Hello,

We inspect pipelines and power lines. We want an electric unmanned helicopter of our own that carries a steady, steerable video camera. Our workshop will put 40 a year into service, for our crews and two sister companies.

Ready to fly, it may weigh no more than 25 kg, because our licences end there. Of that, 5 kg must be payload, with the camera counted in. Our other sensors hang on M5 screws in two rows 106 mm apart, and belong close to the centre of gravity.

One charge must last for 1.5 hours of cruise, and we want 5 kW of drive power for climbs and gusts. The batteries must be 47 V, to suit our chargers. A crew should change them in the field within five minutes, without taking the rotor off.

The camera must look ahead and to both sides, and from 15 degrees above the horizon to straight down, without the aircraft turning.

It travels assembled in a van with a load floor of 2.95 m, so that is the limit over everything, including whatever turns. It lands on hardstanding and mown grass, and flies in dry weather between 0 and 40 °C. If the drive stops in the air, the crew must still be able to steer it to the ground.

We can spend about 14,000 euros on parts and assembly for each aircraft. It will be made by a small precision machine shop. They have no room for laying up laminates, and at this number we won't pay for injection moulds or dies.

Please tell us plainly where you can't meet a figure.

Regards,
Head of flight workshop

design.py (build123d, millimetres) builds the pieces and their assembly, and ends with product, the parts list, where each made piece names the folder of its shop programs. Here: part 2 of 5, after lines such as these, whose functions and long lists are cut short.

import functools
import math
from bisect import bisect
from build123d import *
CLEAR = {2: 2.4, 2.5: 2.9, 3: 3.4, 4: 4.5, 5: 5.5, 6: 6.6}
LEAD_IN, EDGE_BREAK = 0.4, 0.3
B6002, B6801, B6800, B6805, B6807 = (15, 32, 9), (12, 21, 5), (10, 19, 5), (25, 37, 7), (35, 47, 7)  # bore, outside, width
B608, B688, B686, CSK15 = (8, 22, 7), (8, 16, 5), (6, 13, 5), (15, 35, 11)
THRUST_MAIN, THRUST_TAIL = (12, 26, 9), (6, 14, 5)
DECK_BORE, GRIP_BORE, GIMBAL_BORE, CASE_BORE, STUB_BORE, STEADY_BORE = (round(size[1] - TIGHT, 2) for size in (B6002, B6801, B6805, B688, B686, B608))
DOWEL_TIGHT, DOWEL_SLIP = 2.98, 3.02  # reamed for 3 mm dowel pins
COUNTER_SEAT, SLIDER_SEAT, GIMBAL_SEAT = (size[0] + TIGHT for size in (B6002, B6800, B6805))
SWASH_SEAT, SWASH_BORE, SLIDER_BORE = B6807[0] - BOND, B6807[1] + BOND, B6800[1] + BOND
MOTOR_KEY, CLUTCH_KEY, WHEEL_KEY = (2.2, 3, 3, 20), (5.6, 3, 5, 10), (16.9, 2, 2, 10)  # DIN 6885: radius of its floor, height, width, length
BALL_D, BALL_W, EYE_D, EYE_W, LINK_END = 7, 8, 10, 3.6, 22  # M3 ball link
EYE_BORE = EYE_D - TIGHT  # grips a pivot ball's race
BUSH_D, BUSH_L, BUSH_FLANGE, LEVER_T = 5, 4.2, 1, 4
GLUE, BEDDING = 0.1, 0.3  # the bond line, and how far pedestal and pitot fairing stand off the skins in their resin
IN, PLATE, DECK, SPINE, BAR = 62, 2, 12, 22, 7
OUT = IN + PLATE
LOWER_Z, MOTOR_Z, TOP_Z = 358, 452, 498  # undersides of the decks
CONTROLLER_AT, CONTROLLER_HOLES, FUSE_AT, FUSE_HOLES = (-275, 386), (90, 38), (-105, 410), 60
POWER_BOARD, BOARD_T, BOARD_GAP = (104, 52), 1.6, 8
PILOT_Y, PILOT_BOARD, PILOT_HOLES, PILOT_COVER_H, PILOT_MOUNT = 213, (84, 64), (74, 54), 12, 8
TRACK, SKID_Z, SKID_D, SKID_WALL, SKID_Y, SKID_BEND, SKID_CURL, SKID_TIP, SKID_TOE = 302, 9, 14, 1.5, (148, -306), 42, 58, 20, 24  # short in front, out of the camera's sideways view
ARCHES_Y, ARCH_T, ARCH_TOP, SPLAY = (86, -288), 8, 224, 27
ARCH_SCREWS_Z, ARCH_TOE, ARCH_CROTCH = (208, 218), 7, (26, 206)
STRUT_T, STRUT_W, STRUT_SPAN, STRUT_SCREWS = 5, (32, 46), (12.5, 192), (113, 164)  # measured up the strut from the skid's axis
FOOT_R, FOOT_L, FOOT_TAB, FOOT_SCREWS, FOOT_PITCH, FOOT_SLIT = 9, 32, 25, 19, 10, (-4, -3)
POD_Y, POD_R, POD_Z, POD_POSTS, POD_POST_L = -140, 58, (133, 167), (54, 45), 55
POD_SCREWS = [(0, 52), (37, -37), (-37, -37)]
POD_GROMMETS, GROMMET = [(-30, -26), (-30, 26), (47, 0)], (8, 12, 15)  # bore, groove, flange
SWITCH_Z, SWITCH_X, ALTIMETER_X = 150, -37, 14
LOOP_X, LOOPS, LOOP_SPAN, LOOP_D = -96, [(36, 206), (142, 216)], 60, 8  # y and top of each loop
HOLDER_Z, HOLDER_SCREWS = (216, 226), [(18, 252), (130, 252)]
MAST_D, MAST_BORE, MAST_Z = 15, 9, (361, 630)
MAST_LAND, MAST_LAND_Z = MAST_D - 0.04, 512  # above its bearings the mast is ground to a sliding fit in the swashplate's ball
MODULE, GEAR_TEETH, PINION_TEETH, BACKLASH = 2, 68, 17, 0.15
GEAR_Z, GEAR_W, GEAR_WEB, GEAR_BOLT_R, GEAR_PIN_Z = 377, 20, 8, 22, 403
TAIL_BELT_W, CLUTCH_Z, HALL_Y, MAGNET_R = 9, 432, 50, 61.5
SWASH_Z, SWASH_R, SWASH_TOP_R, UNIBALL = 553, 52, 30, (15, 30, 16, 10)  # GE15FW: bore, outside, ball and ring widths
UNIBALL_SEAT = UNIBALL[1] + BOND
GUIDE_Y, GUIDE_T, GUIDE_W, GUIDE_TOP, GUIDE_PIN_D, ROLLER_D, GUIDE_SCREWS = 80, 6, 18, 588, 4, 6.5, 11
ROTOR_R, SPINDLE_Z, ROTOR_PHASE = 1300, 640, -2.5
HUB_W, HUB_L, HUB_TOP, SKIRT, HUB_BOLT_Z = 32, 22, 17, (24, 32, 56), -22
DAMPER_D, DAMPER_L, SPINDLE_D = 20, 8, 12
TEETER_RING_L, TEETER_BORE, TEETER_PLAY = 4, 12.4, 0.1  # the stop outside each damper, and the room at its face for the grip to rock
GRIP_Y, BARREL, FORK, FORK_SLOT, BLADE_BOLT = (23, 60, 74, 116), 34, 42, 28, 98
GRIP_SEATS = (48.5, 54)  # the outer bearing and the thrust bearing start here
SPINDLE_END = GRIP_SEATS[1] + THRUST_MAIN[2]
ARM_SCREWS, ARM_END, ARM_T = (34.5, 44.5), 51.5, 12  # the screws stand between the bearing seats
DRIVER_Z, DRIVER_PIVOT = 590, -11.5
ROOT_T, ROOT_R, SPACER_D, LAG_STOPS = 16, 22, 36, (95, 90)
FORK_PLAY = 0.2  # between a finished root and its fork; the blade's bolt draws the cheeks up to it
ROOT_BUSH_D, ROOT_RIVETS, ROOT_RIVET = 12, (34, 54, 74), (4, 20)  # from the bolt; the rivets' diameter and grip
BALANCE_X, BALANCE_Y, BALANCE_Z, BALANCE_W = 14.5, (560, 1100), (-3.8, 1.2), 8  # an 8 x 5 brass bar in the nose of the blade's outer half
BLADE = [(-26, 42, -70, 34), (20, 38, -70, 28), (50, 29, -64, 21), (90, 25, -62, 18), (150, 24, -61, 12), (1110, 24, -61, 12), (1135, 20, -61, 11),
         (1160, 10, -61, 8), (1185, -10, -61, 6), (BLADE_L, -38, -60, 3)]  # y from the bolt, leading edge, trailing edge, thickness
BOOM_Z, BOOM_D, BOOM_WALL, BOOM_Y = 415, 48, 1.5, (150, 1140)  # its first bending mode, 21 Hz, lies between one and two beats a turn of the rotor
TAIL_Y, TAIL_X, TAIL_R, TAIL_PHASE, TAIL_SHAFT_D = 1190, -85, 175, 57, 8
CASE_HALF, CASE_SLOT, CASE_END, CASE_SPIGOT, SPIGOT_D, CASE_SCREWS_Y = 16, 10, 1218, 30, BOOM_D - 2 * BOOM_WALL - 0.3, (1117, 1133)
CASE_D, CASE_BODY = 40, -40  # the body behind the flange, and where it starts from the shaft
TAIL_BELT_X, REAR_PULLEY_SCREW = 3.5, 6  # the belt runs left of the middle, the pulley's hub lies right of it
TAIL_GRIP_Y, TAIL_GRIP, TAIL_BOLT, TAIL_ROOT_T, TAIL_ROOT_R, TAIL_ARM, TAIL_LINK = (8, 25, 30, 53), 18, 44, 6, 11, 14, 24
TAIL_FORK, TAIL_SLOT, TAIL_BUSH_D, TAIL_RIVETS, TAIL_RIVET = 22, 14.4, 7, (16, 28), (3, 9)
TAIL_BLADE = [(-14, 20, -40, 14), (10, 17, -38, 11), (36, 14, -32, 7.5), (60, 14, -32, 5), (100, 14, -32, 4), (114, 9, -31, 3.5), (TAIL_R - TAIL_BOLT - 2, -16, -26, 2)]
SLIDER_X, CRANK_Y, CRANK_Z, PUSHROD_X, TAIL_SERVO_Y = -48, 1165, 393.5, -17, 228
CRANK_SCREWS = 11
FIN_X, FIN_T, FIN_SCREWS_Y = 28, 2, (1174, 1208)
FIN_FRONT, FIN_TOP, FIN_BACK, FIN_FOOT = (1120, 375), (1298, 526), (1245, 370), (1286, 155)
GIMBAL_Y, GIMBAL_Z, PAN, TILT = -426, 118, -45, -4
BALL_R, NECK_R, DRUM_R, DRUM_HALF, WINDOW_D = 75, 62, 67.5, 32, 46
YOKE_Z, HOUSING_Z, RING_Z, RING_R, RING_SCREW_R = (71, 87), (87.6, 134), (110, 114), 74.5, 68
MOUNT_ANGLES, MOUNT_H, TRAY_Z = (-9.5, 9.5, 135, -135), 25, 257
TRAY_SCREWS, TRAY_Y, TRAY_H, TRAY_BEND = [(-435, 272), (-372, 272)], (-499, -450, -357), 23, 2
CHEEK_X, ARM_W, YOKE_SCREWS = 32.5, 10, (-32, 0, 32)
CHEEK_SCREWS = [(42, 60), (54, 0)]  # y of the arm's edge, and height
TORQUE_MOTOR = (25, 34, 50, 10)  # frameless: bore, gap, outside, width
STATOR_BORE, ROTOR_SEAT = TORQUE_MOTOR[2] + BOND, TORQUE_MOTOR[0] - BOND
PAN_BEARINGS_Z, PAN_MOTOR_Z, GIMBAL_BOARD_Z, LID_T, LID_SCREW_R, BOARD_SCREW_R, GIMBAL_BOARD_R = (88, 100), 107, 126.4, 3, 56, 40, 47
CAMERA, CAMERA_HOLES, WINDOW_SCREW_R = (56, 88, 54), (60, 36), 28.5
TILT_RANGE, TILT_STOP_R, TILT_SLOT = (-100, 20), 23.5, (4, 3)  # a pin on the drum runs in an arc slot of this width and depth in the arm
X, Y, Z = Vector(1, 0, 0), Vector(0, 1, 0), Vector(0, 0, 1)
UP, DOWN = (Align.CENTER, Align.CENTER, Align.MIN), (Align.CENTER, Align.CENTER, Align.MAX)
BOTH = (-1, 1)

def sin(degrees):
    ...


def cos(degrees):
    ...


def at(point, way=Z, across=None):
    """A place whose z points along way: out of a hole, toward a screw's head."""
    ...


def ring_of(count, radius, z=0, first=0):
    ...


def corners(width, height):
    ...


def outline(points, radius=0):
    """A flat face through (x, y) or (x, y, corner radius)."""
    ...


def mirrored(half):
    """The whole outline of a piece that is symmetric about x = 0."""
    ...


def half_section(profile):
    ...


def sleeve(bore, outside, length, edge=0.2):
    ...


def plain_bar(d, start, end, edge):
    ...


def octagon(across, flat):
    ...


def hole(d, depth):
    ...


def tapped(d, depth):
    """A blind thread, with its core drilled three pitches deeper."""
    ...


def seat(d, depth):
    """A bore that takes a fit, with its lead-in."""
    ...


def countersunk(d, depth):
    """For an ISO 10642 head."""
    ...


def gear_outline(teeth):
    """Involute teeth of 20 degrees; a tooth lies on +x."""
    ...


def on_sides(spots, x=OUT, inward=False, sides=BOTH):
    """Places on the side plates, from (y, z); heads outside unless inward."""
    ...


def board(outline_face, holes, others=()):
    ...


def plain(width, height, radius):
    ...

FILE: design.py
# Where the plugs sit along the boards' edges
PILOT_FRONT = {"controller": -28, "right servo": -18, "hall": -7.5, "rear servo": 3, "left servo": 14, "pitot": 26}
PILOT_LEFT, PILOT_BACK = {"power": -13.5, "radio": -2.5, "gimbal": 7.5, "altimeter": 17.5}, {"tail servo": -25, "antenna": 0}
POWER_IN, POWER_OUT = -22, 22


def make_autopilot_board():
    return board(plain(*PILOT_BOARD, 3), corners(*PILOT_HOLES), [(PILOT_BOARD[0] / 2 - 4.6, PILOT_LEFT["power"], 3)])  # the peg of a Micro-Fit 3.0 socket


def make_power_board():
    return board(plain(*POWER_BOARD, 3), corners(*CONTROLLER_HOLES))


def make_autopilot_cover():
    """A shield, open at front, back and left for the plugs."""
    (width, length), (x, y) = PILOT_BOARD, (size / 2 - 4 for size in PILOT_HOLES)
    with BuildPart() as cover:
        extrude(plain(width, length, 4), PILOT_COVER_H)
        with BuildSketch():
            add(outline([(x, -length), (x, -y, 3), (width, -y), (width, y), (x, y, 3), (x, length), (-x, length), (-x, y, 3), (1.5 - width / 2, y, 3.2), (1.5 - width / 2, -y, 3.2),
                         (-x, -y, 3), (-x, -length)]))
        extrude(amount=PILOT_COVER_H - 2, mode=Mode.SUBTRACT)
        with Locations(*[(x, y, PILOT_COVER_H) for x, y in corners(*PILOT_HOLES)]):
            hole(CLEAR[3], PILOT_COVER_H)
    return cover.part


# ---------------------------------------------------------------- landing gear and belly

def on_strut(out, up):
    """(x, z) on the left of a point so far outside the strut's inner face, and so far up it."""
    return TRACK / 2 + out * cos(SPLAY) - up * sin(SPLAY), SKID_Z + out * sin(SPLAY) + up * cos(SPLAY)


STRUTS = [Pos(0, y, 0) * Rot(0, 0, turn) * at((TRACK / 2, 0, SKID_Z), -Y, (cos(SPLAY), 0, sin(SPLAY))) for y in ARCHES_Y for turn in (180, 0)]  # x outward, y up the strut


def make_gear_arch():
    toe = STRUT_SCREWS[0] - 12
    shoulder = (IN, SKID_Z + (TRACK / 2 - IN) * cos(SPLAY) / sin(SPLAY), 10)
    with BuildPart() as arch:
        with BuildSketch(Plane.XY.offset(-ARCH_T / 2)):
            add(outline(mirrored([(*ARCH_CROTCH, 16), (*on_strut(-ARCH_TOE, toe), 1), on_strut(0, toe), shoulder[:2], (IN, ARCH_TOP)])))
        extrude(amount=ARCH_T)
        with Locations(*on_sides([(z, 0) for z in ARCH_SCREWS_Z], IN)):
            tapped(4, 11)
        with Locations(*[at((side * on_strut(0, up)[0], on_strut(0, up)[1], 0), (side * cos(SPLAY), sin(SPLAY), 0), Z) for side in BOTH for up in STRUT_SCREWS]):
            hole(4, 20)
    return arch.part


def make_strut():
    (foot, top), (narrow, wide) = STRUT_SPAN, STRUT_W
    with BuildPart() as strut:
        with BuildSketch():
            add(outline(mirrored([(narrow / 2, foot), (wide / 2, top)]), 2))
            with Locations(*[(0, up) for up in STRUT_SCREWS]):
                Circle(CLEAR[4] / 2, mode=Mode.SUBTRACT)
            with Locations(*[(k * FOOT_PITCH, FOOT_SCREWS) for k in (-1, 0, 1)]):
                Circle(CLEAR[3] / 2, mode=Mode.SUBTRACT)
        extrude(amount=STRUT_T)
    return strut.part


def make_skid_foot():
    """A slit clamp: the strut's screws draw it shut on the skid."""
    with BuildPart() as foot:
        with BuildSketch(Plane.XY.offset(-FOOT_L / 2)) as section:
            Circle(FOOT_R)
            add(outline([(-FOOT_R, 0), (0, 0), (0, FOOT_TAB), (-FOOT_R, FOOT_TAB, 1)]))
            fillet([v for v in section.vertices() if abs(v.X) + abs(v.Y - FOOT_R) < 1e-4], 3.2)
        extrude(amount=FOOT_L)
        with Locations((0, 0, FOOT_L / 2)):
            seat(SKID_D, FOOT_L)
        extrude(outline([(FOOT_SLIT[0], 0), (FOOT_SLIT[1], 0), (FOOT_SLIT[1], FOOT_TAB), (FOOT_SLIT[0], FOOT_TAB)]), FOOT_L, both=True, mode=Mode.SUBTRACT)
        with Locations(*[at((0, FOOT_SCREWS, k * FOOT_PITCH), X) for k in (-1, 0, 1)]):
            hole(3, FOOT_R)
            hole(CLEAR[3], -sum(FOOT_SLIT) / 2)
    return foot.part


def make_skid():
    with BuildPart() as skid:
        with BuildLine(Plane.YZ) as path:
            straight = Line((SKID_Y[0], 0), (SKID_Y[1], 0))
            curl = JernArc(straight @ 1, straight % 1, SKID_BEND, -SKID_CURL)
            Line(curl @ 1, curl @ 1 + (curl % 1) * SKID_TIP)
        with BuildSketch(Plane.XZ.offset(-SKID_Y[0])):
            Circle(SKID_D / 2)
            Circle(SKID_D / 2 - SKID_WALL, mode=Mode.SUBTRACT)
        sweep(path=path.wire())
    return skid.part


POD_UNIT_SCREWS = [(SWITCH_X, -10), (SWITCH_X, 10), (ALTIMETER_X, -20), (ALTIMETER_X, 20)]


def make_pod_plate():
    with BuildPart() as plate:
        with BuildSketch():
            Circle(POD_R + 2)
            add(plain(2 * POD_POSTS[0] + 14, 2 * POD_POSTS[1] + 14, 7))
            with Locations(*corners(2 * POD_POSTS[0], 2 * POD_POSTS[1])):
                Circle(CLEAR[4] / 2, mode=Mode.SUBTRACT)
            with Locations(*POD_SCREWS, *POD_UNIT_SCREWS):
                Circle(CLEAR[3] / 2, mode=Mode.SUBTRACT)
            with Locations(*POD_GROMMETS):
                Circle(GROMMET[1] / 2, mode=Mode.SUBTRACT)
        extrude(amount=PLATE)
    return plate.part


def make_pod_cover():
    """Nylon, so that the altimeter looks through its floor."""
    height = POD_Z[1] - POD_Z[0]
    with BuildPart() as cover:
        revolve(half_section([(0, -height), (POD_R, -height, 1.5), (POD_R, 0), (POD_R - 2, 0), (POD_R - 2, 1.5 - height), (0, 1.5 - height)]), Axis.Z)
        with Locations(*POD_SCREWS):
            Cylinder(4.5, height - 1, align=DOWN)
            hole(2.3, 9)
        with BuildSketch(Plane.YZ.offset(-POD_R - 1)):
            with Locations((0, SWITCH_Z - POD_Z[1] + 15)):
                SlotCenterToCenter(30, 21, rotation=90)
        extrude(amount=8, mode=Mode.SUBTRACT)
    return cover.part


LOOP_SOCKETS = [(LOOP_X, y + side * LOOP_SPAN / 2, z) for y, z in LOOPS for side in BOTH]


def make_loop_holder():
    """Holds the four sockets of the arming loops under the right shell"""
    (low, top), reach = HOLDER_Z, LOOP_X + OUT
    first, last = LOOP_SOCKETS[0][1], LOOP_SOCKETS[-1][1]
    with BuildPart() as holder:
        with BuildSketch():
            with Locations((reach, (first + last) / 2)):
                SlotCenterToCenter(last - first, 15, rotation=90)
            with Locations(*[(reach / 2, y) for y, _ in HOLDER_SCREWS]):
                Rectangle(-reach, 14)
        extrude(amount=top - low)
        with Locations(*[(-5, y, 0) for y, _ in HOLDER_SCREWS]):
            Box(10, 14, HOLDER_SCREWS[0][1] + 6 - low, align=UP)
        with Locations(*[(reach, y, top - low) for _, y, _ in LOOP_SOCKETS]):
            hole(10.2, top - low)
        with Locations(*[at((0, y, z - low), X) for y, z in HOLDER_SCREWS]):
            hole(2.3, 10)
    return holder.part


# ---------------------------------------------------------------- main drive

def pitch_radius(teeth, pitch):
    """To the tips of an HTD pulley."""
    return round(teeth * pitch / 2 / math.pi - {3: 0.38, 5: 0.57}[pitch], 2)


def make_mast():
    low, top = MAST_Z
    with BuildPart() as mast:
        revolve(half_section([(MAST_BORE / 2, 0), (MAST_D / 2, 0, 0.5), (MAST_D / 2, MAST_LAND_Z - low), (MAST_LAND / 2, MAST_LAND_Z - low + 1),
                              (MAST_LAND / 2, top - low, 0.5), (MAST_BORE / 2, top - low)]), Axis.Z)
        with Locations(*[at((MAST_D / 2, 0, z - low), X) for z in (GEAR_PIN_Z, SPINDLE_Z + HUB_BOLT_Z)]):
            hole(5.05, MAST_D)
    return mast.part


GEAR_HUB = [(7.51, -7, 0.4), (9.8, -7), (9.8, -6), (28, -6, 0.5), (28, 0, 0.5), (14.99, 0), (14.99, 33, 0.5), (7.51, 33, 0.4)]
GEAR_SCREWS = ring_of(6, GEAR_BOLT_R, first=30)


def make_gear_hub():
    with BuildPart() as hub:
        revolve(half_section(GEAR_HUB), Axis.Z)
        with Locations(*[(side * 18, 0, GEAR_PIN_Z - GEAR_Z - 6) for side in BOTH]):
            Box(12, 30, 20, align=UP, mode=Mode.SUBTRACT)
        with Locations(*GEAR_SCREWS):
            hole(4, 6)
        with Locations(at((15, 0, GEAR_PIN_Z - GEAR_Z), X)):
            hole(5.05, 30)
    return hub.part


LIFT_SLEEVE_Z = GEAR_Z + GEAR_HUB[-1][1]
LIFT_SLEEVE = sleeve(MAST_D + 0.2, 18, TOP_Z - LIFT_SLEEVE_Z)


def make_lift_sleeve():
    """Hands the rotor's lift from the cross-bolted gear hub to the top bearing."""
    with BuildPart() as piece:
        revolve(half_section(LIFT_SLEEVE), Axis.Z)
    return piece.part


GEAR_TIP, MAGNET_SEAT = MODULE * (GEAR_TEETH + 2) / 2, 3.9
GEAR_BLANK = [(15, 0, 0.4), (GEAR_TIP, 0), (GEAR_TIP, GEAR_W), (57, GEAR_W, 0.5), (57, GEAR_WEB), (15, GEAR_WEB, 0.4)]


def make_main_gear():
    with BuildPart() as gear:
        extrude(gear_outline(GEAR_TEETH), GEAR_W, dir=Z)
        revolve(half_section([(r if r < GEAR_TIP else r + 1, *rest) for r, *rest in GEAR_BLANK]), Axis.Z, mode=Mode.INTERSECT)
        with Locations(*ring_of(6, 42, GEAR_WEB)):
            hole(22, GEAR_WEB)
        with Locations(*[(x, y, GEAR_WEB) for x, y, _ in GEAR_SCREWS]):
            hole(CLEAR[4], GEAR_WEB)
        with Locations(at((0, -MAGNET_R, 0), -Z)):
            hole(MAGNET_SEAT, 2)
    return gear.part


PINION_TIP, COUNTER_TOP, CLUTCH_KEY_Z = MODULE * (PINION_TEETH + 2) / 2, MOTOR_Z + B6002[2] - GEAR_Z, CLUTCH_Z + CSK15[2] / 2
COUNTERSHAFT = [(0, MAST_Z[0] - GEAR_Z), (COUNTER_SEAT / 2, MAST_Z[0] - GEAR_Z, 0.5), (COUNTER_SEAT / 2, LOWER_Z + DECK - GEAR_Z), (9.8, LOWER_Z + DECK - GEAR_Z), (9.8, -1),
                (PINION_TIP, -1), (PINION_TIP, GEAR_W + 1), (10.5, GEAR_W + 1), (10.5, BOOM_Z - 6 - GEAR_Z), (8.49, BOOM_Z - 6 - GEAR_Z), (8.49, CLUTCH_Z - GEAR_Z),
                (COUNTER_SEAT / 2, CLUTCH_Z - GEAR_Z), (COUNTER_SEAT / 2, COUNTER_TOP, 0.5), (0, COUNTER_TOP)]


def make_countershaft():
    """The pinion is cut on its shaft."""
    with BuildPart() as shaft:
        revolve(half_section([(r if r < PINION_TIP else 12, *rest) for r, *rest in COUNTERSHAFT]), Axis.Z)
        extrude(Pos(0, 0, -1) * gear_outline(PINION_TEETH), GEAR_W + 2, dir=Z)
        with Locations(at((8.5, 0, BOOM_Z + 10 - GEAR_Z), X)):
            hole(4.5, 1)
        with BuildSketch(Plane.YZ.offset(CLUTCH_KEY[0])):
            with Locations((0, CLUTCH_KEY_Z - GEAR_Z)):
                SlotCenterToCenter(CLUTCH_KEY[3], CLUTCH_KEY[2], rotation=90)
        extrude(amount=CLUTCH_KEY[1] + 1, mode=Mode.SUBTRACT)
    return shaft.part


CLUTCH_SPACER = sleeve(15.1, 19.5, MOTOR_Z - CLUTCH_Z - CSK15[2])


def make_clutch_spacer():
    with BuildPart() as spacer:
        revolve(half_section(CLUTCH_SPACER), Axis.Z)
    return spacer.part


# ---------------------------------------------------------------- swashplate and head

LOWER_RING_SEATS = [at(p, (p[0], p[1], 0)) for p in ring_of(3, SWASH_R - BALL_W / 2, first=90)]
UPPER_RING_SEATS = [at(p, p) for p in ring_of(4, SWASH_TOP_R - BALL_W / 2)]
RING_FLOOR, RING_BEARING, SWASH_RIM = -17, -12, 27
RING_SHOULDER = RING_BEARING + B6807[2]
LOWER_RIM = 25.5  # leaves room for the driver links' eyes, which swing in as the plate tilts


def make_lower_ring():
    """Stands still, on the outside of the ball bearing."""
    reach = SWASH_R - BALL_W / 2
    with BuildPart() as ring:
        with Locations((0, 0, RING_FLOOR)):
            Cylinder(LOWER_RIM, RING_SHOULDER - RING_FLOOR, align=UP)
        with BuildSketch(Plane.XY.offset(RING_FLOOR)) as web:
            Circle(35)
            with PolarLocations(37, 3, start_angle=90):
                Rectangle(14, 10)
            fillet([v for v in web.vertices() if abs(math.hypot(v.X, v.Y) - 35) < 1e-4 and abs(v.Y) > 1], 5.5)
        extrude(amount=4)
        with PolarLocations(0, 3, start_angle=90):
            with Locations((41.5, 0, RING_FLOOR)):
                Box(5, 10, 14, align=UP)
            with Locations(((39 + reach) / 2, 0, 0)):
                Box(reach - 39, 10, 8)
        with Locations((0, 0, RING_SHOULDER)):
            seat(SWASH_BORE, B6807[2])
            hole(42, RING_SHOULDER - RING_FLOOR)
        with Locations(*LOWER_RING_SEATS):
            hole(3, reach - 39)
    return ring.part


UPPER_RING = [(13, RING_BEARING), (SWASH_SEAT / 2, RING_BEARING, LEAD_IN), (SWASH_SEAT / 2, RING_SHOULDER), (19, RING_SHOULDER), (19, -4), (SWASH_RIM, -4), (SWASH_RIM, 5), (21, 11),
              (UNIBALL_SEAT / 2, 11, LEAD_IN), (UNIBALL_SEAT / 2, -UNIBALL[3] / 2), (13, -UNIBALL[3] / 2)]


def make_upper_ring():
    """Carries the ball, so that this turns with the mast and only slides on it."""
    with BuildPart() as ring:
        revolve(half_section(UPPER_RING), Axis.Z)
        with PolarLocations(SWASH_TOP_R - BALL_W / 2 + 2, 4):
            Box(4, 30, 30, mode=Mode.SUBTRACT)
        with Locations(*UPPER_RING_SEATS):
            tapped(3, 7)
    return ring.part


GUIDE_PIN = [(0, -BALL_W - 6), (1.5, -BALL_W - 6, 0.3), (1.5, 0), (GUIDE_PIN_D / 2, 0), (GUIDE_PIN_D / 2, 32, 0.5), (0, 32)]


def make_guide_pin():
    """Holds the rear ball, and runs in the guide."""
    with BuildPart() as pin:
        revolve(half_section(GUIDE_PIN), Axis.Z)
        with Locations(at((GUIDE_PIN_D / 2, 0, 8), X)):
            hole(1.5, GUIDE_PIN_D)
    return pin.part


ROLLER_HALF = GUIDE_T / 2 + 1
GUIDE_ROLLER = [(GUIDE_PIN_D / 2 + 0.05, -ROLLER_HALF - 1.5), (4.5, -ROLLER_HALF - 1.5, 0.3), (4.5, -ROLLER_HALF), (ROLLER_D / 2, -ROLLER_HALF), (ROLLER_D / 2, ROLLER_HALF),
                (4.5, ROLLER_HALF), (4.5, ROLLER_HALF + 1.5, 0.3), (GUIDE_PIN_D / 2 + 0.05, ROLLER_HALF + 1.5)]


def make_guide_roller():
    with BuildPart() as roller:
        revolve(half_section(GUIDE_ROLLER), Axis.Z)
    return roller.part


def make_swash_guide():
    height, slot = GUIDE_TOP - TOP_Z - DECK, ROLLER_D / 2 + 0.1
    with BuildPart() as guide:
        with BuildSketch(Plane.XY.offset(-GUIDE_T / 2)):
            add(outline(mirrored([(GUIDE_W / 2, 0), (GUIDE_W / 2, height, 1.5), (slot + 1, height), (slot, height - 3), (slot, 14, 3.2)])))
        extrude(amount=GUIDE_T)
        with Locations(*[at((side * GUIDE_SCREWS / 2, 0, 0), -Y) for side in BOTH]):
            tapped(3, 9)
    return guide.part


DRIVER_PIVOTS = [at((side * SKIRT[0] / 2, side * DRIVER_PIVOT, DRIVER_Z - SPINDLE_Z), X * side) for side in (1, -1)]
HEAD_BUTTON = [(0, -5), (2, -5, 0.4), (2, 0), (4, 0), (4, 6), (6, 6, 0.5), (6, 11, 0.5), (0, 11)]


def make_rotor_hub():
    half, (width, length, depth) = HUB_W / 2, SKIRT
    with BuildPart() as hub:
        with BuildSketch(Plane.XZ):
            add(outline(mirrored([(width / 2, -depth), (width / 2, -14, 6.5), (half, -9), (half, 9), (8, HUB_TOP)])))
        extrude(amount=HUB_L, both=True)
        with Locations(*[(0, side * (length / 2 + 5), -HUB_TOP) for side in BOTH]):
            Box(HUB_W, 10, depth, align=DOWN, mode=Mode.SUBTRACT)
        with Locations(*[at((0, side * HUB_L, 0), Y * side) for side in BOTH]):
            seat(DAMPER_D, DAMPER_L + TEETER_RING_L)
            hole(SPINDLE_D + 1.5, HUB_L)
        with Locations(at((0, 0, -depth), -Z)):
            seat(MAST_D, MAST_Z[1] - SPINDLE_Z + depth + 1)
        with Locations(at((width / 2, 0, HUB_BOLT_Z), X)):
            hole(5.05, width)
        with Locations(*DRIVER_PIVOTS):
            tapped(3, 9)
        with Locations((0, 0, HUB_TOP)):
            hole(4, 12)
    return hub.part


TEETER_RING = sleeve(TEETER_BORE, DAMPER_D - 0.03, TEETER_RING_L - TEETER_PLAY, 0.3)


def make_teeter_ring():
    """Stops the spindle at half a degree, 11 mm over the tail rotor. With the blade's own droop of 13 mm, 20 of the 44 between the discs stay free"""
    with BuildPart() as ring:
        revolve(half_section(TEETER_RING), Axis.Z)
    return ring.part


def make_head_button():
    with BuildPart() as button:
        revolve(half_section(HEAD_BUTTON), Axis.Z)
    return button.part


def make_spindle():
    with BuildPart() as spindle:
        revolve(half_section(plain_bar(SPINDLE_D, -SPINDLE_END, SPINDLE_END, 0.5)), Axis.Z)
        with Locations(*[at((0, 0, side * SPINDLE_END), Z * side) for side in BOTH]):
            tapped(8, 17)
    return spindle.part


def make_blade_grip():
    root, step, slot, tip = GRIP_Y
    with BuildPart() as grip:
        extrude(Plane.XZ.offset(-root) * octagon(BARREL, 18), step - root, dir=Y)
        extrude(Plane.XZ.offset(-step) * octagon(FORK, 24), tip - step, dir=Y)
        chamfer(grip.faces().sort_by(Axis.Y)[-1].edges(), 4)
        extrude(Plane.YZ * Pos((slot + tip) / 2 + 10, 0) * plain(tip - slot + 20, FORK_SLOT, 5.5), FORK, both=True, mode=Mode.SUBTRACT)
        with Locations(at((0, root, 0), -Y)):
            seat(GRIP_BORE, B6801[2])
        with Locations(at((0, slot, 0), Y)):
            hole(THRUST_MAIN[1] + 0.2, slot - GRIP_SEATS[1])
            hole(GRIP_BORE, slot - GRIP_SEATS[0])
            hole(16, slot - root)
        with Locations(at((0, tip, 0), Y)):
            hole(THRUST_MAIN[1] + 0.2, tip - slot)
        with Locations((0, BLADE_BOLT, FORK / 2)):
            hole(6.05, FORK)
            Cone(3, 6.72, 3.72, align=DOWN, mode=Mode.SUBTRACT)
        with Locations(*[at((BARREL / 2, y, 0), X) for y in ARM_SCREWS]):
            hole(4, BARREL / 2)
    return grip.part


def make_pitch_arm():
    inner, end = BARREL / 2, BALL_W / 2
    with BuildPart() as arm:
        with BuildSketch(Plane.XY.offset(-ARM_T / 2)):
            add(outline([(SWASH_TOP_R - 4, end), (SWASH_TOP_R + 4, end), (SWASH_TOP_R + 4, end + 11, 4), (inner + 6, ARM_SCREWS[0] - 6, 5), (inner + 6, ARM_END, 2),
                         (inner, ARM_END), (inner, GRIP_Y[0] + 1), (inner + 4.5, GRIP_Y[0] + 1, 2.2), (SWASH_TOP_R - 4, end + 7, 5)]))
        extrude(amount=ARM_T)
        with Locations(*[at((inner + 6, y, 0), X) for y in ARM_SCREWS]):
            countersunk(4, 6)
        with Locations(at((SWASH_TOP_R, end, 0), -Y)):
            tapped(3, 7)
    return arm.part


DRIVER_ARM, DRIVER_LINK = SWASH_TOP_R - DRIVER_PIVOT, DRIVER_Z - SWASH_Z
DRIVER_X = SKIRT[0] / 2 + BUSH_L / 2
PIVOT_BUSH = [(1.55, 0), (BUSH_D / 2, 0, 0.2), (BUSH_D / 2, BUSH_L), (4, BUSH_L), (4, BUSH_L + BUSH_FLANGE, 0.2), (1.55, BUSH_L + BUSH_FLANGE)]


def lever(ends, waist):
    """A flat lever through bosses of (x, y, radius, bore); its arms meet at the first."""
    with BuildPart() as piece:
        with BuildSketch(Plane.XY.offset(-LEVER_T / 2)) as plan:
            for x, y, radius, _ in ends:
                with Locations((x, y)):
                    Circle(radius)
                if x or y:
                    with Locations((x / 2, y / 2)):
                        Rectangle(math.hypot(x, y), waist, rotation=math.degrees(math.atan2(y, x)))
            fillet([v for v in plan.vertices() if any(e.geom_type == GeomType.LINE for e in plan.edges() if e.distance_to(v) < 1e-6)], 2.5)
        extrude(amount=LEVER_T)
        for x, y, _, bore in ends:
            with Locations((x, y, LEVER_T / 2)):
                hole(bore, LEVER_T)
    return piece.part


def make_driver_arm():
    return lever([(0, 0, 5.5, BUSH_D + 0.05), (DRIVER_ARM, 0, 4.2, 3.05)], 7)


def make_driver_link():
    """Cranked, with a fork for the arm and an eye for the ball."""
    fork, gap = DRIVER_X, LEVER_T / 2 + 0.15
    with BuildPart() as link:
        with BuildSketch(Plane.XY.offset(-LEVER_T / 2 - 1)):
            add(outline([(-7, -7, 6.9), (7, -7, 6.9), (7, 4, 8), (fork + 7, DRIVER_LINK - 14, 6), (fork + 7, DRIVER_LINK + 4), (fork + gap, DRIVER_LINK + 4), (fork + gap, DRIVER_LINK - 8, 2.05),
                         (fork - gap, DRIVER_LINK - 8, 2.05), (fork - gap, DRIVER_LINK + 4), (fork - 7, DRIVER_LINK + 4), (fork - 7, DRIVER_LINK - 12, 8), (-7, 3, 7)]))
        extrude(amount=LEVER_T + 2)
        with Locations(*[(0, 0, side * (EYE_W / 2 + 1)) for side in BOTH]):
            Cylinder(11, 2, mode=Mode.SUBTRACT)
        with Locations((0, 0, EYE_W / 2)):
            hole(EYE_BORE, EYE_W)
        with Locations(at((fork + 7, DRIVER_LINK, 0), X)):
            hole(2.98, 14)
    return link.part


def make_pivot_bush():
    with BuildPart() as bush:
        revolve(half_section(PIVOT_BUSH), Axis.Z)
    return bush.part


def root_strap(boss_d, bush_d, root_t, slot, rivets, rivet):
    """A boss that fills the fork, and a tongue that is bonded to the bare root and riveted through it."""
    d, grip = rivet
    with BuildPart() as strap:
        with BuildSketch():
            Circle(boss_d / 2)
            lean = math.degrees(math.asin((boss_d / 2 - 2 * d) / rivets[-1]))
            add(outline(mirrored([(r * cos(lean), y + r * sin(lean)) for r, y in ((boss_d / 2, 0), (2 * d, rivets[-1]))])))
            with Locations((0, rivets[-1])):
                Circle(2 * d)
        extrude(amount=(grip - root_t) / 2 - GLUE)
        Cylinder(boss_d / 2, (slot - FORK_PLAY - root_t) / 2 - GLUE, align=UP)
        with Locations(at((0, 0, 0), -Z)):
            hole(bush_d, slot)
        with Locations(*[at((0, y, 0), -Z) for y in rivets]):
            hole(d + 0.1, slot)
    return strap.part


def make_blade_spacer():
    """A pair takes the blade's pull of 5 kN at 1000 rpm: 1 MPa on the bond, or 12 MPa on the wood at bush and rivets alone."""
    return root_strap(SPACER_D, ROOT_BUSH_D, ROOT_T, FORK_SLOT, ROOT_RIVETS, ROOT_RIVET)


def aerofoil(y, lead, trail, thick, edge):
    """A symmetric four-digit NACA section with a blunt trailing edge."""
    half = lambda s: 5 * thick * (0.2969 * math.sqrt(s) - 0.126 * s - 0.3516 * s ** 2 + 0.2843 * s ** 3 - 0.1036 * s ** 4) + edge / 2 * s
    upper = [(lead + (trail - lead) * s, y, half(s)) for s in ((k / 12) ** 2 for k in range(12, 0, -1))]
    points = upper + [(lead, y, 0)] + [(x, y, -z) for x, y, z in reversed(upper)]
    return Wire([Edge.make_spline(points, parameters=list(range(25))), Edge.make_line(points[-1], points[0])])


def blade_plan(rows, root_r):
    """From above: the round root and the neck that widens to the full chord."""
    lead, trail, neck, tip = rows[0][1] + 1, rows[0][2] - 1, rows[1][0] + 4, rows[-1][0] + 1
    with BuildSketch() as plan:
        add(outline([(-root_r, 0), (root_r, 0), (root_r, neck, 2 * root_r), (lead, neck + 8 * (lead - root_r)), (lead, tip), (trail, tip), (trail, neck + 2.4 * (-trail - root_r)),
                     (-root_r, neck, root_r)]))
        Circle(root_r)
    return plan.sketch


def blade(rows, root_r, root_t, bush_d, rivets, rivet, edge):
    with BuildPart() as piece:
        add(Solid.make_loft([aerofoil(*row, edge) for row in rows], ruled=True))
        extrude(Pos(0, 0, -root_t / 2) * blade_plan(rows, root_r), root_t, dir=Z, mode=Mode.INTERSECT)
        with Locations((0, 0, root_t / 2)):
            hole(bush_d, root_t)
        with Locations(*[(0, y, root_t / 2) for y in rivets]):
            hole(rivet[0] + 0.1, root_t)
    return piece.part


ROOT_BUSH_L, TAIL_BUSH_L = (slot - FORK_PLAY - 0.2 for slot in (FORK_SLOT, TAIL_SLOT))
ROOT_BUSH, TAIL_BUSH = sleeve(6.05, ROOT_BUSH_D - 0.05, ROOT_BUSH_L, 0.3), sleeve(4.05, TAIL_BUSH_D - 0.05, TAIL_BUSH_L, 0.3)


def make_main_blade():
    with BuildPart() as piece:
        add(blade(BLADE, ROOT_R, ROOT_T, ROOT_BUSH_D, ROOT_RIVETS, ROOT_RIVET, 1.2))
        with BuildSketch(Plane.XY.offset(BALANCE_Z[1] + GLUE)):
            with Locations((BALANCE_X, sum(BALANCE_Y) / 2)):
                SlotCenterToCenter(BALANCE_Y[1] - BALANCE_Y[0], BALANCE_W + 2 * GLUE, rotation=90)
        extrude(amount=-ROOT_T, mode=Mode.SUBTRACT)
    return piece.part


def make_balance_bar():
    """Brings the outer sections' centre of mass to 27 percent of the chord, which keeps flutter above 1400 rpm"""
    with BuildPart() as bar:
        Box(BALANCE_W, BALANCE_Y[1] - BALANCE_Y[0], BALANCE_Z[1] - BALANCE_Z[0])
    return bar.part


def make_root_bush():
    with BuildPart() as bush:
        revolve(half_section(ROOT_BUSH), Axis.Z)
    return bush.part


# ---------------------------------------------------------------- tail

def make_boom():
    length = BOOM_Y[1] - BOOM_Y[0]
    with BuildPart() as boom:
        Cylinder(BOOM_D / 2, length, align=UP)
        Cylinder(BOOM_D / 2 - BOOM_WALL, length, align=UP, mode=Mode.SUBTRACT)
        with Locations(*[at((0, BOOM_D / 2, y - BOOM_Y[0]), Y) for y in CASE_SCREWS_Y]):
            hole(CLEAR[3], BOOM_D)
    return boom.part


CASE_FRONT = BOOM_Y[1] - TAIL_Y

SPIGOT_BORE, CASE_THROAT = 38, 31
TAIL_CASE = [(SPIGOT_BORE / 2, CASE_FRONT - CASE_SPIGOT, 0.4), (SPIGOT_D / 2, CASE_FRONT - CASE_SPIGOT, 0.8), (SPIGOT_D / 2, CASE_FRONT), (BOOM_D / 2, CASE_FRONT), (BOOM_D / 2, CASE_FRONT + 2),
             (CASE_D / 2, CASE_FRONT + 6), (CASE_D / 2, CASE_END - TAIL_Y, 4), (0, CASE_END - TAIL_Y), (0, CASE_BODY + 3), (CASE_THROAT / 2, CASE_BODY + 3), (CASE_THROAT / 2, CASE_FRONT + 4),
             (SPIGOT_BORE / 2, CASE_FRONT)]
CRANK_BRACKET_SCREWS = [(CRANK_Y, BOOM_Z + side * CRANK_SCREWS / 2) for side in BOTH]


def make_tail_case():
    """Turned about z, which lies along the boom; the shaft crosses it along x."""
    with BuildPart() as case:
        revolve(half_section(TAIL_CASE), Axis.Z)
        with Locations(*[(side * (CASE_HALF + 5), 0, CASE_BODY + 8) for side in BOTH]):
            Box(10, BOOM_D, 80, align=UP, mode=Mode.SUBTRACT)
        extrude(Plane.XZ * Pos(0, CASE_BODY + 38) * plain(2 * CASE_SLOT, 80, 4.2), BOOM_D, both=True, mode=Mode.SUBTRACT)
        with Locations(*[at((side * CASE_HALF, 0, 0), X * side) for side in BOTH]):
            seat(CASE_BORE, B688[2])
            hole(13, CASE_HALF)
        with Locations(*[at((CASE_HALF, 0, y - TAIL_Y), X) for y in FIN_SCREWS_Y], *[at((-CASE_HALF, z - BOOM_Z, y - TAIL_Y), -X) for y, z in CRANK_BRACKET_SCREWS]):
            hole(3, CASE_HALF - CASE_SLOT)
        with Locations(*[at((0, side * (SPIGOT_D / 2 + 0.15), y - TAIL_Y), Y * side) for side in BOTH for y in CASE_SCREWS_Y]):
            hole(3, 5)
    return case.part


TAIL_END = -TAIL_X + 8
TAIL_SHAFT = [(0, -CASE_HALF), (4, -CASE_HALF, 0.3), (4, CASE_HALF), (5.2, CASE_HALF), (5.2, 24, 0.5), (3.99, 24), (3.99, TAIL_END, 0.3), (0, TAIL_END)]


def make_tail_shaft():
    """z points to the aircraft's right. The set screws of pulley and hub sit in dimples."""
    with BuildPart() as shaft:
        revolve(half_section(TAIL_SHAFT), Axis.Z)
        with Locations(at((0, 0, -CASE_HALF), -Z)):
            tapped(4, 8)
        with Locations(*[at((side * 4, 0, z), X * side) for side, z in ((1, REAR_PULLEY_SCREW), (1, -TAIL_X), (-1, -TAIL_X))]):
            hole(4.2, 1)
    return shaft.part


STUB_SHOULDER, STUB_SHIM, STUB_FLOAT = TAIL_GRIP_Y[0] + 2, (10, 14, 0.2), 0.1  # the shim keeps the thrust bearing off the inner rings, which float on the stub
STUB_END = STUB_SHOULDER + 2 * B686[2] + STUB_SHIM[2] + THRUST_TAIL[2]
HALF_HUB = [(8, TAIL_GRIP_Y[0] - 0.5, 1), (3.9, TAIL_GRIP_Y[0] - 0.5), (3.9, STUB_SHOULDER - STUB_FLOAT), (B686[0] / 2, STUB_SHOULDER - STUB_FLOAT), (B686[0] / 2, STUB_END, 0.3), (0, STUB_END)]
TAIL_HUB = [(r, -z, *rest) for r, z, *rest in reversed(HALF_HUB)] + HALF_HUB


def make_tail_hub():
    with BuildPart() as hub:
        revolve(half_section(TAIL_HUB), Axis.Z)
        with Locations(at((0, 8, 0), Y)):
            hole(TAIL_SHAFT_D, 16)
        with Locations(at((8, 0, 0), X)):
            hole(4, 16)
        with Locations(*[at((0, 0, side * STUB_END), Z * side) for side in BOTH]):
            tapped(4, 9)
    return hub.part


def make_tail_grip():
    """The fork is wider than the bearings' bore, so that its cheeks are flat."""
    (root, step, slot, tip), width = TAIL_GRIP_Y, TAIL_GRIP
    with BuildPart() as grip:
        extrude(outline(mirrored([(width / 2, root), (width / 2, step)])), width / 2, both=True)
        extrude(outline(mirrored([(width / 2, step), (width / 2, tip, 6)])), TAIL_FORK / 2, both=True)
        extrude(outline([(0, root), (TAIL_ARM + 4, root), (TAIL_ARM + 4, root + 6, 1), (width / 2, root + 6, 4.2), (width / 2, root + 11), (0, root + 11)]), 4, both=True)
        with Locations((0, slot + 20, 0)):
            Box(width, 40, TAIL_SLOT, mode=Mode.SUBTRACT)
        with Locations(at((0, slot, 0), Y)):
            hole(STUB_BORE, slot - STUB_SHOULDER)
            hole(THRUST_TAIL[1] + 0.2, slot - STUB_SHOULDER - 2 * B686[2] + 0.5)
            hole(10.5, slot - root)
        with Locations((0, TAIL_BOLT, TAIL_FORK / 2)):
            hole(4.05, TAIL_FORK)
        with Locations(at((TAIL_ARM, root, 0), -Y)):
            hole(3, 8)
    return grip.part


def make_tail_blade():
    return blade(TAIL_BLADE, TAIL_ROOT_R, TAIL_ROOT_T, TAIL_BUSH_D, TAIL_RIVETS, TAIL_RIVET, 1.0)


def make_tail_blade_spacer():
    """A pair takes the blade's pull of 0.8 kN at 7110 rpm: 0.7 MPa on the bond, or 10 MPa on the wood at bush and rivets alone"""
    return root_strap(TAIL_GRIP, TAIL_BUSH_D, TAIL_ROOT_T, TAIL_SLOT, TAIL_RIVETS, TAIL_RIVET)


def make_tail_root_bush():
    with BuildPart() as bush:
        revolve(half_section(TAIL_BUSH), Axis.Z)
    return bush.part


SPIDER_Z, SPIDER_BORE = -TAIL_X - TAIL_LINK, 9.97
SLEEVE_SPAN = (-19, 21)  # twice as long as the crank's ball lies off the shaft, so that it doesn't cock
PITCH_SLEEVE = [(4.03, SLEEVE_SPAN[0], 0.3), (5.2, SLEEVE_SPAN[0]), (5.2, -B6800[2] / 2 - 1.5), (6.3, -B6800[2] / 2 - 1.5), (6.3, -B6800[2] / 2), (SLIDER_SEAT / 2, -B6800[2] / 2),
                (SLIDER_SEAT / 2, SLEEVE_SPAN[1], 0.3), (4.03, SLEEVE_SPAN[1])]


def make_pitch_sleeve():
    with BuildPart() as piece:
        revolve(half_section(PITCH_SLEEVE), Axis.Z)
    return piece.part


def make_pitch_spider():
    root = TAIL_GRIP_Y[0]
    half = [(8, -4, 3), (8, root, 2.2), (TAIL_ARM + 4, root), (TAIL_ARM + 4, root + 6, 1), (2, root + 6, 4)]
    with BuildPart() as spider:
        extrude(outline(half + [(-x, -y, *r) for x, y, *r in half]), 4, both=True)
        Cylinder(6.3, SPIDER_Z + SLIDER_X - B6800[2] / 2, align=DOWN)
        with Locations((0, 0, 4)):
            seat(SPIDER_BORE, 20)
        with Locations(*[at((side * TAIL_ARM, side * root, 0), Y * -side) for side in BOTH]):
            hole(3, 6)
    return spider.part


def make_tail_link():
    return lever([(0, 0, 4.2, BUSH_D + 0.05), (TAIL_LINK, 0, 4.2, BUSH_D + 0.05)], 5.5)


SLIDER_DROP = BOOM_Z - CRANK_Z - BALL_W / 2


def make_slider_ring():
    with BuildPart() as ring:
        with BuildSketch(Plane.XY.offset(-3.5)) as plan:
            Circle(12)
            add(outline([(-4, 0), (-4, -SLIDER_DROP), (4, -SLIDER_DROP), (4, 0)]))
            fillet([v for v in plan.vertices() if abs(abs(v.X) - 4) < 1e-6 and v.Y > -SLIDER_DROP + 1], 3)
        extrude(amount=7)
        with Locations((0, 0, 3.5)):
            seat(SLIDER_BORE, 6)
            hole(16, 7)
        with Locations(at((0, -SLIDER_DROP, 0), -Y)):
            hole(3, 9)
    return ring.part


def make_bell_crank():
    return lever([(0, 0, 5.5, BUSH_D + 0.05), (0, TAIL_Y - CRANK_Y, 6.8, EYE_BORE), (PUSHROD_X - SLIDER_X, 0, 4.5, 3)], 6)


def make_crank_bracket():
    reach, low = -SLIDER_X - CASE_HALF, CRANK_Z + BUSH_L / 2 - BOOM_Z
    with BuildPart() as bracket:
        with BuildSketch(Plane.XY.offset(-4)):
            add(outline([(0, 9.5), (0, -14), (-10, low, 5), (-reach - 4, low), (-reach - 4, low + 8, 2), (-5, low + 8, 2.2), (-5, 9.5, 1)]))
        extrude(amount=8)
        with Locations(*[at((-5, z - BOOM_Z, 0), -X) for _, z in CRANK_BRACKET_SCREWS]):
            hole(CLEAR[3], 5)
        with Locations(at((-reach, low, 0), -Y)):
            hole(3, 8)
    return bracket.part


ROD_SHORT = 11  # from a ball's centre to the end of its rod


def make_pushrod():
    with BuildPart() as rod:
        Cylinder(1.5, CRANK_Y - TAIL_SERVO_Y - 2 * ROD_SHORT, align=UP)
    return rod.part


def make_fin():
    with BuildPart() as fin:
        with BuildSketch() as plan:
            with BuildLine():
                ThreePointArc((1264, 520), (1180, 478), (1140, 440))
                ThreePointArc((1140, 440), FIN_FRONT, (1127, 305))
                ThreePointArc((1127, 305), (1170, 232), (1264, 160))
                ThreePointArc((1264, 160), FIN_FOOT, (1292, 163))
                ThreePointArc((1292, 163), FIN_BACK, (1302, 521))
                ThreePointArc((1302, 521), FIN_TOP, (1264, 520))
            make_face()
            add([outline([(1268, 507, 2), (1200, 478, 90), (1152, 438, 4), (1234, 438, 4)]),
                 outline([(1146, 392, 4), (1148, 335, 150), (1161, 295, 4), (1227, 295, 4), (1223, 392, 4)]),
                 outline([(1174, 275, 4), (1204, 232, 120), (1252, 195, 2), (1234, 275, 4)])], mode=Mode.SUBTRACT)
            with Locations(*[(y, BOOM_Z) for y in FIN_SCREWS_Y]):
                Circle(CLEAR[3] / 2, mode=Mode.SUBTRACT)
        extrude(amount=FIN_T)
    return fin.part


# ---------------------------------------------------------------- gimbal

MOUNTS = [(RING_SCREW_R * sin(a), -RING_SCREW_R * cos(a)) for a in MOUNT_ANGLES]
RING_SCREWS = ring_of(8, RING_SCREW_R, first=22.5)
LID_SCREWS = ring_of(4, LID_SCREW_R, first=45)
BOARD_SCREWS = ring_of(3, BOARD_SCREW_R, first=30)
LID_PLUG = (0, 26)
YOKE_SCREW_X = CHEEK_X + ARM_W / 2


def make_gimbal_tray():
    """Bent up at both sides"""
    nose, front, back = (y - GIMBAL_Y for y in TRAY_Y)
    with BuildPart() as tray:
        with BuildSketch():
            flat = IN - PLATE - TRAY_BEND
            add(outline(mirrored([(20, nose, 5), (flat - 4, front - 6, 3), (flat - 4, front), (flat, front), (flat, back)])))
            RectangleRounded(56, 84, 12, mode=Mode.SUBTRACT)
            with Locations(*MOUNTS):
                Circle(CLEAR[4] / 2, mode=Mode.SUBTRACT)
        extrude(amount=PLATE)
        with BuildSketch(Plane.XZ.offset(-back)):
            add(outline([(flat, 0), (IN, 0, TRAY_BEND + PLATE - 1e-3), (IN, TRAY_H), (IN - PLATE, TRAY_H), (IN - PLATE, PLATE, TRAY_BEND - 1e-3), (flat, PLATE)]))
            mirror(about=Plane.YZ)
        extrude(amount=back - front)
        with Locations(*on_sides([(y - GIMBAL_Y, z - TRAY_Z) for y, z in TRAY_SCREWS], IN)):
            hole(CLEAR[4], PLATE)
    return tray.part


def make_gimbal_ring():
    with BuildPart() as ring:
        with BuildSketch():
            Circle(RING_R)
            Circle(NECK_R + 0.3, mode=Mode.SUBTRACT)
            with Locations(*RING_SCREWS):
                Circle(CLEAR[3] / 2, mode=Mode.SUBTRACT)
            with Locations(*MOUNTS):
                Circle(4 / 2, mode=Mode.SUBTRACT)
        extrude(amount=RING_Z[1] - RING_Z[0])
    return ring.part


PAN_FLOOR, PAN_BOSS_R, FLANGE_T = HOUSING_Z[0] + 2.4, TORQUE_MOTOR[2] / 2 + 2.5, 5
DRIVER_WAY_D, DRIVER_WAYS = 14, [(Rot(0, 0, PAN) * Pos(side * YOKE_SCREW_X, y, PAN_FLOOR)).position for side in BOTH for y in YOKE_SCREWS]  # through the floor, to the yoke's screws
PAN_HOUSING = [(GIMBAL_BORE / 2, HOUSING_Z[0], LEAD_IN), (NECK_R, HOUSING_Z[0], 0.5), (NECK_R, RING_Z[1]), (72, RING_Z[1]), (72, RING_Z[1] + FLANGE_T), (NECK_R, RING_Z[1] + FLANGE_T),
               (NECK_R, HOUSING_Z[1], 0.3), (STATOR_BORE / 2, HOUSING_Z[1]), (STATOR_BORE / 2, PAN_MOTOR_Z + 1), (23, PAN_MOTOR_Z + 1), (23, PAN_MOTOR_Z),
               (GIMBAL_BORE / 2, PAN_MOTOR_Z, LEAD_IN), (GIMBAL_BORE / 2, PAN_BEARINGS_Z[1]), (16.5, PAN_BEARINGS_Z[1]), (16.5, PAN_BEARINGS_Z[0] + B6805[2]), (GIMBAL_BORE / 2, PAN_BEARINGS_Z[0] + B6805[2])]


def make_pan_housing():
    top, boss_top = HOUSING_Z[1], PAN_MOTOR_Z + 1 + TORQUE_MOTOR[3]
    with BuildPart() as housing:
        revolve(half_section(PAN_HOUSING), Axis.Z)
        with BuildSketch(Plane.XY.offset(PAN_FLOOR)) as room:
            Circle(NECK_R - 2)
            with Locations(*ring_of(4, LID_SCREW_R + 2, first=45)):
                Circle(6.5, mode=Mode.SUBTRACT)
            fillet([v for v in room.vertices() if abs(v.Y) > 10 and abs(math.hypot(v.X, v.Y) - NECK_R + 2) < 1e-4], 6.5)
        extrude(amount=top - PAN_FLOOR, mode=Mode.SUBTRACT)
        revolve(half_section([(r, z, *c) for r, z, *c in PAN_HOUSING[8:]] + [(GIMBAL_BORE / 2, PAN_FLOOR), (PAN_BOSS_R, PAN_FLOOR), (PAN_BOSS_R, boss_top), (STATOR_BORE / 2, boss_top)]), Axis.Z)
        with BuildSketch(Plane.XY.offset(RING_Z[1])):
            with Locations(*[(x * 1.02, y * 1.02) for x, y in MOUNTS]):
                Circle(7)
        extrude(amount=FLANGE_T, mode=Mode.SUBTRACT)
        with Locations(*DRIVER_WAYS):
            hole(DRIVER_WAY_D, PAN_FLOOR - HOUSING_Z[0])
        with Locations(*[(x, y, RING_Z[1] + FLANGE_T) for x, y, _ in RING_SCREWS]):
            hole(3, FLANGE_T)
        with Locations(*[(x, y, top) for x, y, _ in LID_SCREWS]):
            tapped(3, 7)
    return housing.part


SLIP_RING_D, SLIP_ROTOR_D, SLIP_RING_Z, SLIP_SLEEVE, SLIP_SCREWS = 12.4, 9, (102, 112), (12, 8), ring_of(3, 9, first=30)


def make_pan_lid():
    with BuildPart() as lid:
        with BuildSketch():
            Circle(NECK_R)
            Circle(SLIP_RING_D / 2 + 0.1, mode=Mode.SUBTRACT)
            with Locations(LID_PLUG):
                RectangleRounded(26, 16, 2, mode=Mode.SUBTRACT)
            with Locations(*BOARD_SCREWS):
                Circle(3 / 2, mode=Mode.SUBTRACT)
            with Locations(*SLIP_SCREWS):
                Circle(2 / 2, mode=Mode.SUBTRACT)
        extrude(amount=LID_T)
        with Locations(*[(x, y, LID_T) for x, y, _ in LID_SCREWS]):
            countersunk(3, LID_T)
    return lid.part


def make_gimbal_board():
    with BuildSketch() as disc:
        Circle(GIMBAL_BOARD_R)
    return board(disc.sketch, [p[:2] for p in BOARD_SCREWS], [(0, 0, 15)])


NUT_Z = PAN_MOTOR_Z + 1 + TORQUE_MOTOR[3]
YOKE_CROWN = [(3.5, YOKE_Z[0], 0.5), (NECK_R, YOKE_Z[0]), (NECK_R, YOKE_Z[1], 0.5), (14.2, YOKE_Z[1]), (14.2, PAN_BEARINGS_Z[0]), (GIMBAL_SEAT / 2, PAN_BEARINGS_Z[0]),
              (GIMBAL_SEAT / 2, PAN_MOTOR_Z), (ROTOR_SEAT / 2, PAN_MOTOR_Z + 0.5), (ROTOR_SEAT / 2, NUT_Z - 2.5, 0.25),
              (11.25, NUT_Z - 2.5), (11.25, NUT_Z), (12, NUT_Z), (12, NUT_Z + 4.5, 0.6), (7, NUT_Z + 4.5), (7, SLIP_RING_Z[1] - 1), (SLIP_SLEEVE[0] / 2, SLIP_RING_Z[1] - 1),
              (SLIP_SLEEVE[0] / 2, SLIP_RING_Z[0]), (3.5, SLIP_RING_Z[0])]
CROWN_FLOOR, WIRE_BUSH, WIRE_DROP_X = YOKE_Z[0] + 3, (6, 7, 10), 47  # bore, outside and length of the bushes that line the wires' holes
CROWN_WAY_D = WIRE_BUSH[1]
CROWN_WAYS = [at((side * 15, 0, CROWN_FLOOR + 9), (side * cos(10), 0, sin(10))) for side in BOTH]  # for the wires, drilled over the rim


def make_yoke_crown():
    """The pan spindle, with M24 x 1 for its nut."""
    with BuildPart() as crown:
        revolve(half_section(YOKE_CROWN), Axis.Z)
        with BuildSketch(Plane.XY.offset(CROWN_FLOOR)):
            Circle(NECK_R - 2)
            Circle(14.2, mode=Mode.SUBTRACT)
        extrude(amount=YOKE_Z[1] - CROWN_FLOOR, mode=Mode.SUBTRACT)
        with Locations(*[(side * YOKE_SCREW_X, y, CROWN_FLOOR) for side in BOTH for y in YOKE_SCREWS]):
            hole(CLEAR[3], 3)
        with Locations(*[(side * WIRE_DROP_X, 0, CROWN_FLOOR) for side in BOTH]):
            hole(CROWN_WAY_D, 3)
        with Locations(*CROWN_WAYS):
            hole(CROWN_WAY_D, 14.5)
    return crown.part


NUT_SIZE = (32, 4.5, 0.3)
PAN_NUT = sleeve(24, *NUT_SIZE)


def make_pan_nut():
    with BuildPart() as nut:
        revolve(half_section(PAN_NUT), Axis.Z)
        with Locations(*ring_of(2, 14.2, 4.5)):
            hole(2.05, 4.5)
    return nut.part


PAN_SPACER = sleeve(B6805[0] + 0.1, 28.4, PAN_BEARINGS_Z[1] - PAN_BEARINGS_Z[0] - B6805[2])


def make_pan_spacer():
    """Between the pan bearings' inner rings: the nut clamps through it, and not through the balls"""
    with BuildPart() as piece:
        revolve(half_section(PAN_SPACER), Axis.Z)
    return piece.part


def tilt_slot():
    """The way of the drum's stop pin, which stands at the top when the camera is level."""
    low, high = TILT_RANGE
    with BuildSketch() as slot:
        SlotArc(Edge.make_circle(TILT_STOP_R, start_angle=90 - high, end_angle=90 - low), TILT_SLOT[0])
    return slot.sketch


ARM_BEARING, ARM_MOTOR = B6805[2], B6805[2] + 2
ARM_BOSS = ARM_MOTOR + TORQUE_MOTOR[3]
ENCODER_MAGNET, ENCODER_GAP = (14, 24, 2), 0.5  # bore, outside and thickness; the gap is the tilt encoder's
ENCODER_Z = ENCODER_MAGNET[2] + ENCODER_GAP  # from the trunnion's end to the encoder's reading face


def make_yoke_arm():
    """z runs out along the tilt axis from the cheek's inner face; y is up."""
    (upper, high), (ear, _) = CHEEK_SCREWS
    with BuildPart() as arm:
        with BuildSketch():
            add(outline(mirrored([(20, -31, 22), (34, -5, 6), (ear, -5, 1), (ear, 5, 1), (27, 5, 6), (20, 30, 10), (20, high - 5, 6), (upper, high - 5, 1), (upper, YOKE_Z[0])])))
            with Locations((0, 43)):
                RectangleRounded(26, 22, 6, mode=Mode.SUBTRACT)
        extrude(amount=ARM_W)
        Cylinder(TORQUE_MOTOR[2] / 2 + 2.5, ARM_BOSS, align=UP)
        with Locations((0, 0, ARM_BOSS)):
            seat(STATOR_BORE, TORQUE_MOTOR[3])
            hole(GIMBAL_BORE, ARM_BOSS - 1)
            hole(33, ARM_BOSS)
        extrude(tilt_slot(), TILT_SLOT[1], dir=Z, mode=Mode.SUBTRACT)
        with Locations(*[at((x, YOKE_Z[0], ARM_W / 2), Y) for x in YOKE_SCREWS]):
            tapped(3, 7)
        with Locations(*[at((side * x, y, ARM_W / 2), X * side) for x, y in CHEEK_SCREWS for side in BOTH]):
            tapped(2.5, 6)
    return arm.part


def ball_section(inset):
    """The ball, running up in a cone to the neck."""
    radius, top = BALL_R - inset, YOKE_Z[0] - 0.2 + bool(inset)
    with BuildSketch(Plane.XZ) as section:
        with BuildLine():
            arc = CenterArc((0, 0), radius, -90, 101)
            Polyline(arc @ 1, (NECK_R - inset, top), (0, top), arc @ 0)
        make_face()
    return section.sketch


CHEEK_PLACES = [at((YOKE_SCREW_X, side * (y + 5), z), Y * side) for y, z in CHEEK_SCREWS for side in BOTH]


def make_cheek_cover():
    with BuildPart() as room:
        revolve(Rot(0, 0, 180) * ball_section(1.8), Axis.Z)
        with Locations(*[(CHEEK_X, side * (y + 15.05), z) for y, z in CHEEK_SCREWS for side in BOTH]):
            Box(2 * ARM_W, 30, 9, mode=Mode.SUBTRACT)
    with BuildPart() as cover:
        revolve(Rot(0, 0, 180) * ball_section(0), Axis.Z)
        add(room.part, mode=Mode.SUBTRACT)
        split(bisect_by=Plane.YZ.offset(CHEEK_X))
        with Locations(*CHEEK_PLACES):
            hole(CLEAR[2.5], 6)
            Cylinder(2.5, 15, align=UP, mode=Mode.SUBTRACT)
    return cover.part


TRUNNION_END, DRUM_WALL, DRUM_END, DRUM_RIM = CHEEK_X + ARM_BOSS, 2, 4, 7
TRUNNION = [(14.2, DRUM_HALF), (14.2, CHEEK_X + 1), (GIMBAL_SEAT / 2, CHEEK_X + 1), (GIMBAL_SEAT / 2, CHEEK_X + 1 + B6805[2]), (ROTOR_SEAT / 2, CHEEK_X + 1.5 + B6805[2]),
            (ROTOR_SEAT / 2, TRUNNION_END, 0.4), (7, TRUNNION_END, 0.5)]
DRUM = [(DRUM_R - DRUM_WALL, -DRUM_HALF, 0.3), (DRUM_R, -DRUM_HALF, 0.3), (DRUM_R, DRUM_HALF, 0.5), *TRUNNION, (7, DRUM_HALF - DRUM_END), (DRUM_R - DRUM_WALL, DRUM_HALF - DRUM_END)]
DRUM_LID = [(DRUM_R - DRUM_WALL - 5, DRUM_HALF - DRUM_RIM), (DRUM_R - DRUM_WALL - 0.03, DRUM_HALF - DRUM_RIM, 0.5), (DRUM_R - DRUM_WALL - 0.03, DRUM_HALF), *TRUNNION,
            (7, DRUM_HALF - 2, 0.5), (DRUM_R - DRUM_WALL - 5, DRUM_HALF - 2)]
# In the drum's own frame z is the tilt axis and the camera looks along -y; x is down
DRUM_SCREWS = [at((x, y, DRUM_RIM / 2 - DRUM_HALF), (x, y, 0), Z) for x, y, _ in ring_of(4, DRUM_R - 0.1, first=45)]
WINDOW_SCREWS = [at((x, -math.sqrt((DRUM_R - 0.1) ** 2 - x * x), z), (x, -math.sqrt((DRUM_R - 0.1) ** 2 - x * x), 0), Z) for x, z, _ in ring_of(3, WINDOW_SCREW_R - 2, first=180)]
CAMERA_SCREWS = [(y, x, DRUM_HALF) for x, y in corners(*CAMERA_HOLES)]
GLASS_Y, GLASS_T = -59, 2
DRUM_RECESS_R, DRUM_RECESS = (41, 63), 2.4  # lightens the end wall behind the cheek


def make_camera_drum():
    with BuildPart() as drum:
        revolve(half_section(DRUM), Axis.Z)
        with BuildSketch(Plane.XY.offset(DRUM_HALF)):
            Circle(DRUM_RECESS_R[1])
            Circle(DRUM_RECESS_R[0], mode=Mode.SUBTRACT)
        extrude(amount=-DRUM_RECESS, mode=Mode.SUBTRACT)
        with Locations(at((0, -DRUM_R, 0), -Y)):
            hole(WINDOW_D, 10)
        with Locations(*DRUM_SCREWS, *WINDOW_SCREWS):
            countersunk(2, 3)
            Cylinder(2.24, 1, align=UP, mode=Mode.SUBTRACT)
        with Locations(*CAMERA_SCREWS):
            countersunk(3, DRUM_END)
        with Locations((-TILT_STOP_R, 0, DRUM_HALF)):
            hole(DOWEL_TIGHT, DRUM_END)
    return drum.part


def make_drum_lid():
    with BuildPart() as lid:
        revolve(half_section(DRUM_LID), Axis.Z)
        with Locations(*[Rot(0, 180, 0) * place for place in DRUM_SCREWS]):
            hole(2, 8)
    return lid.part


def make_window_frame():
    """Lies inside the drum and carries the glass"""
    with BuildPart() as frame:
        with BuildSketch(Plane.XY.offset(-DRUM_HALF + DRUM_RIM + 0.2)):
            Circle(DRUM_R - DRUM_WALL - 0.02)
            add(outline([(-31, -70), (31, -70), (31, -52), (-31, -52)]), mode=Mode.INTERSECT)
        extrude(amount=2 * DRUM_HALF - DRUM_RIM - DRUM_END - 0.7)
        with Locations(at((0, -52, 0), Y)):
            hole(WINDOW_D - 4, 20)
        with Locations(at((0, -DRUM_R, 0), -Y)):
            hole(WINDOW_D, DRUM_R + GLASS_Y)
        with Locations(*WINDOW_SCREWS):
            tapped(2, 7)
    return frame.part


# ---------------------------------------------------------------- standard parts

def turned(profile):
    with BuildPart() as piece:
        revolve(half_section(profile), Axis.Z)
    return piece.part


def hexagon(across):
    return outline([p[:2] for p in ring_of(6, across / 2 / cos(30))])


def socket_screw(d, length, head, key, depth):
    """head: its profile, from the shank outward and up."""
    with BuildPart() as screw:
        revolve(half_section([(0, -length), (d / 2, -length, 0.11 * d), *head, (0, head[-1][1])]), Axis.Z)
        extrude(Pos(0, 0, head[-1][1]) * hexagon(key), -depth, mode=Mode.SUBTRACT)
    return screw.part
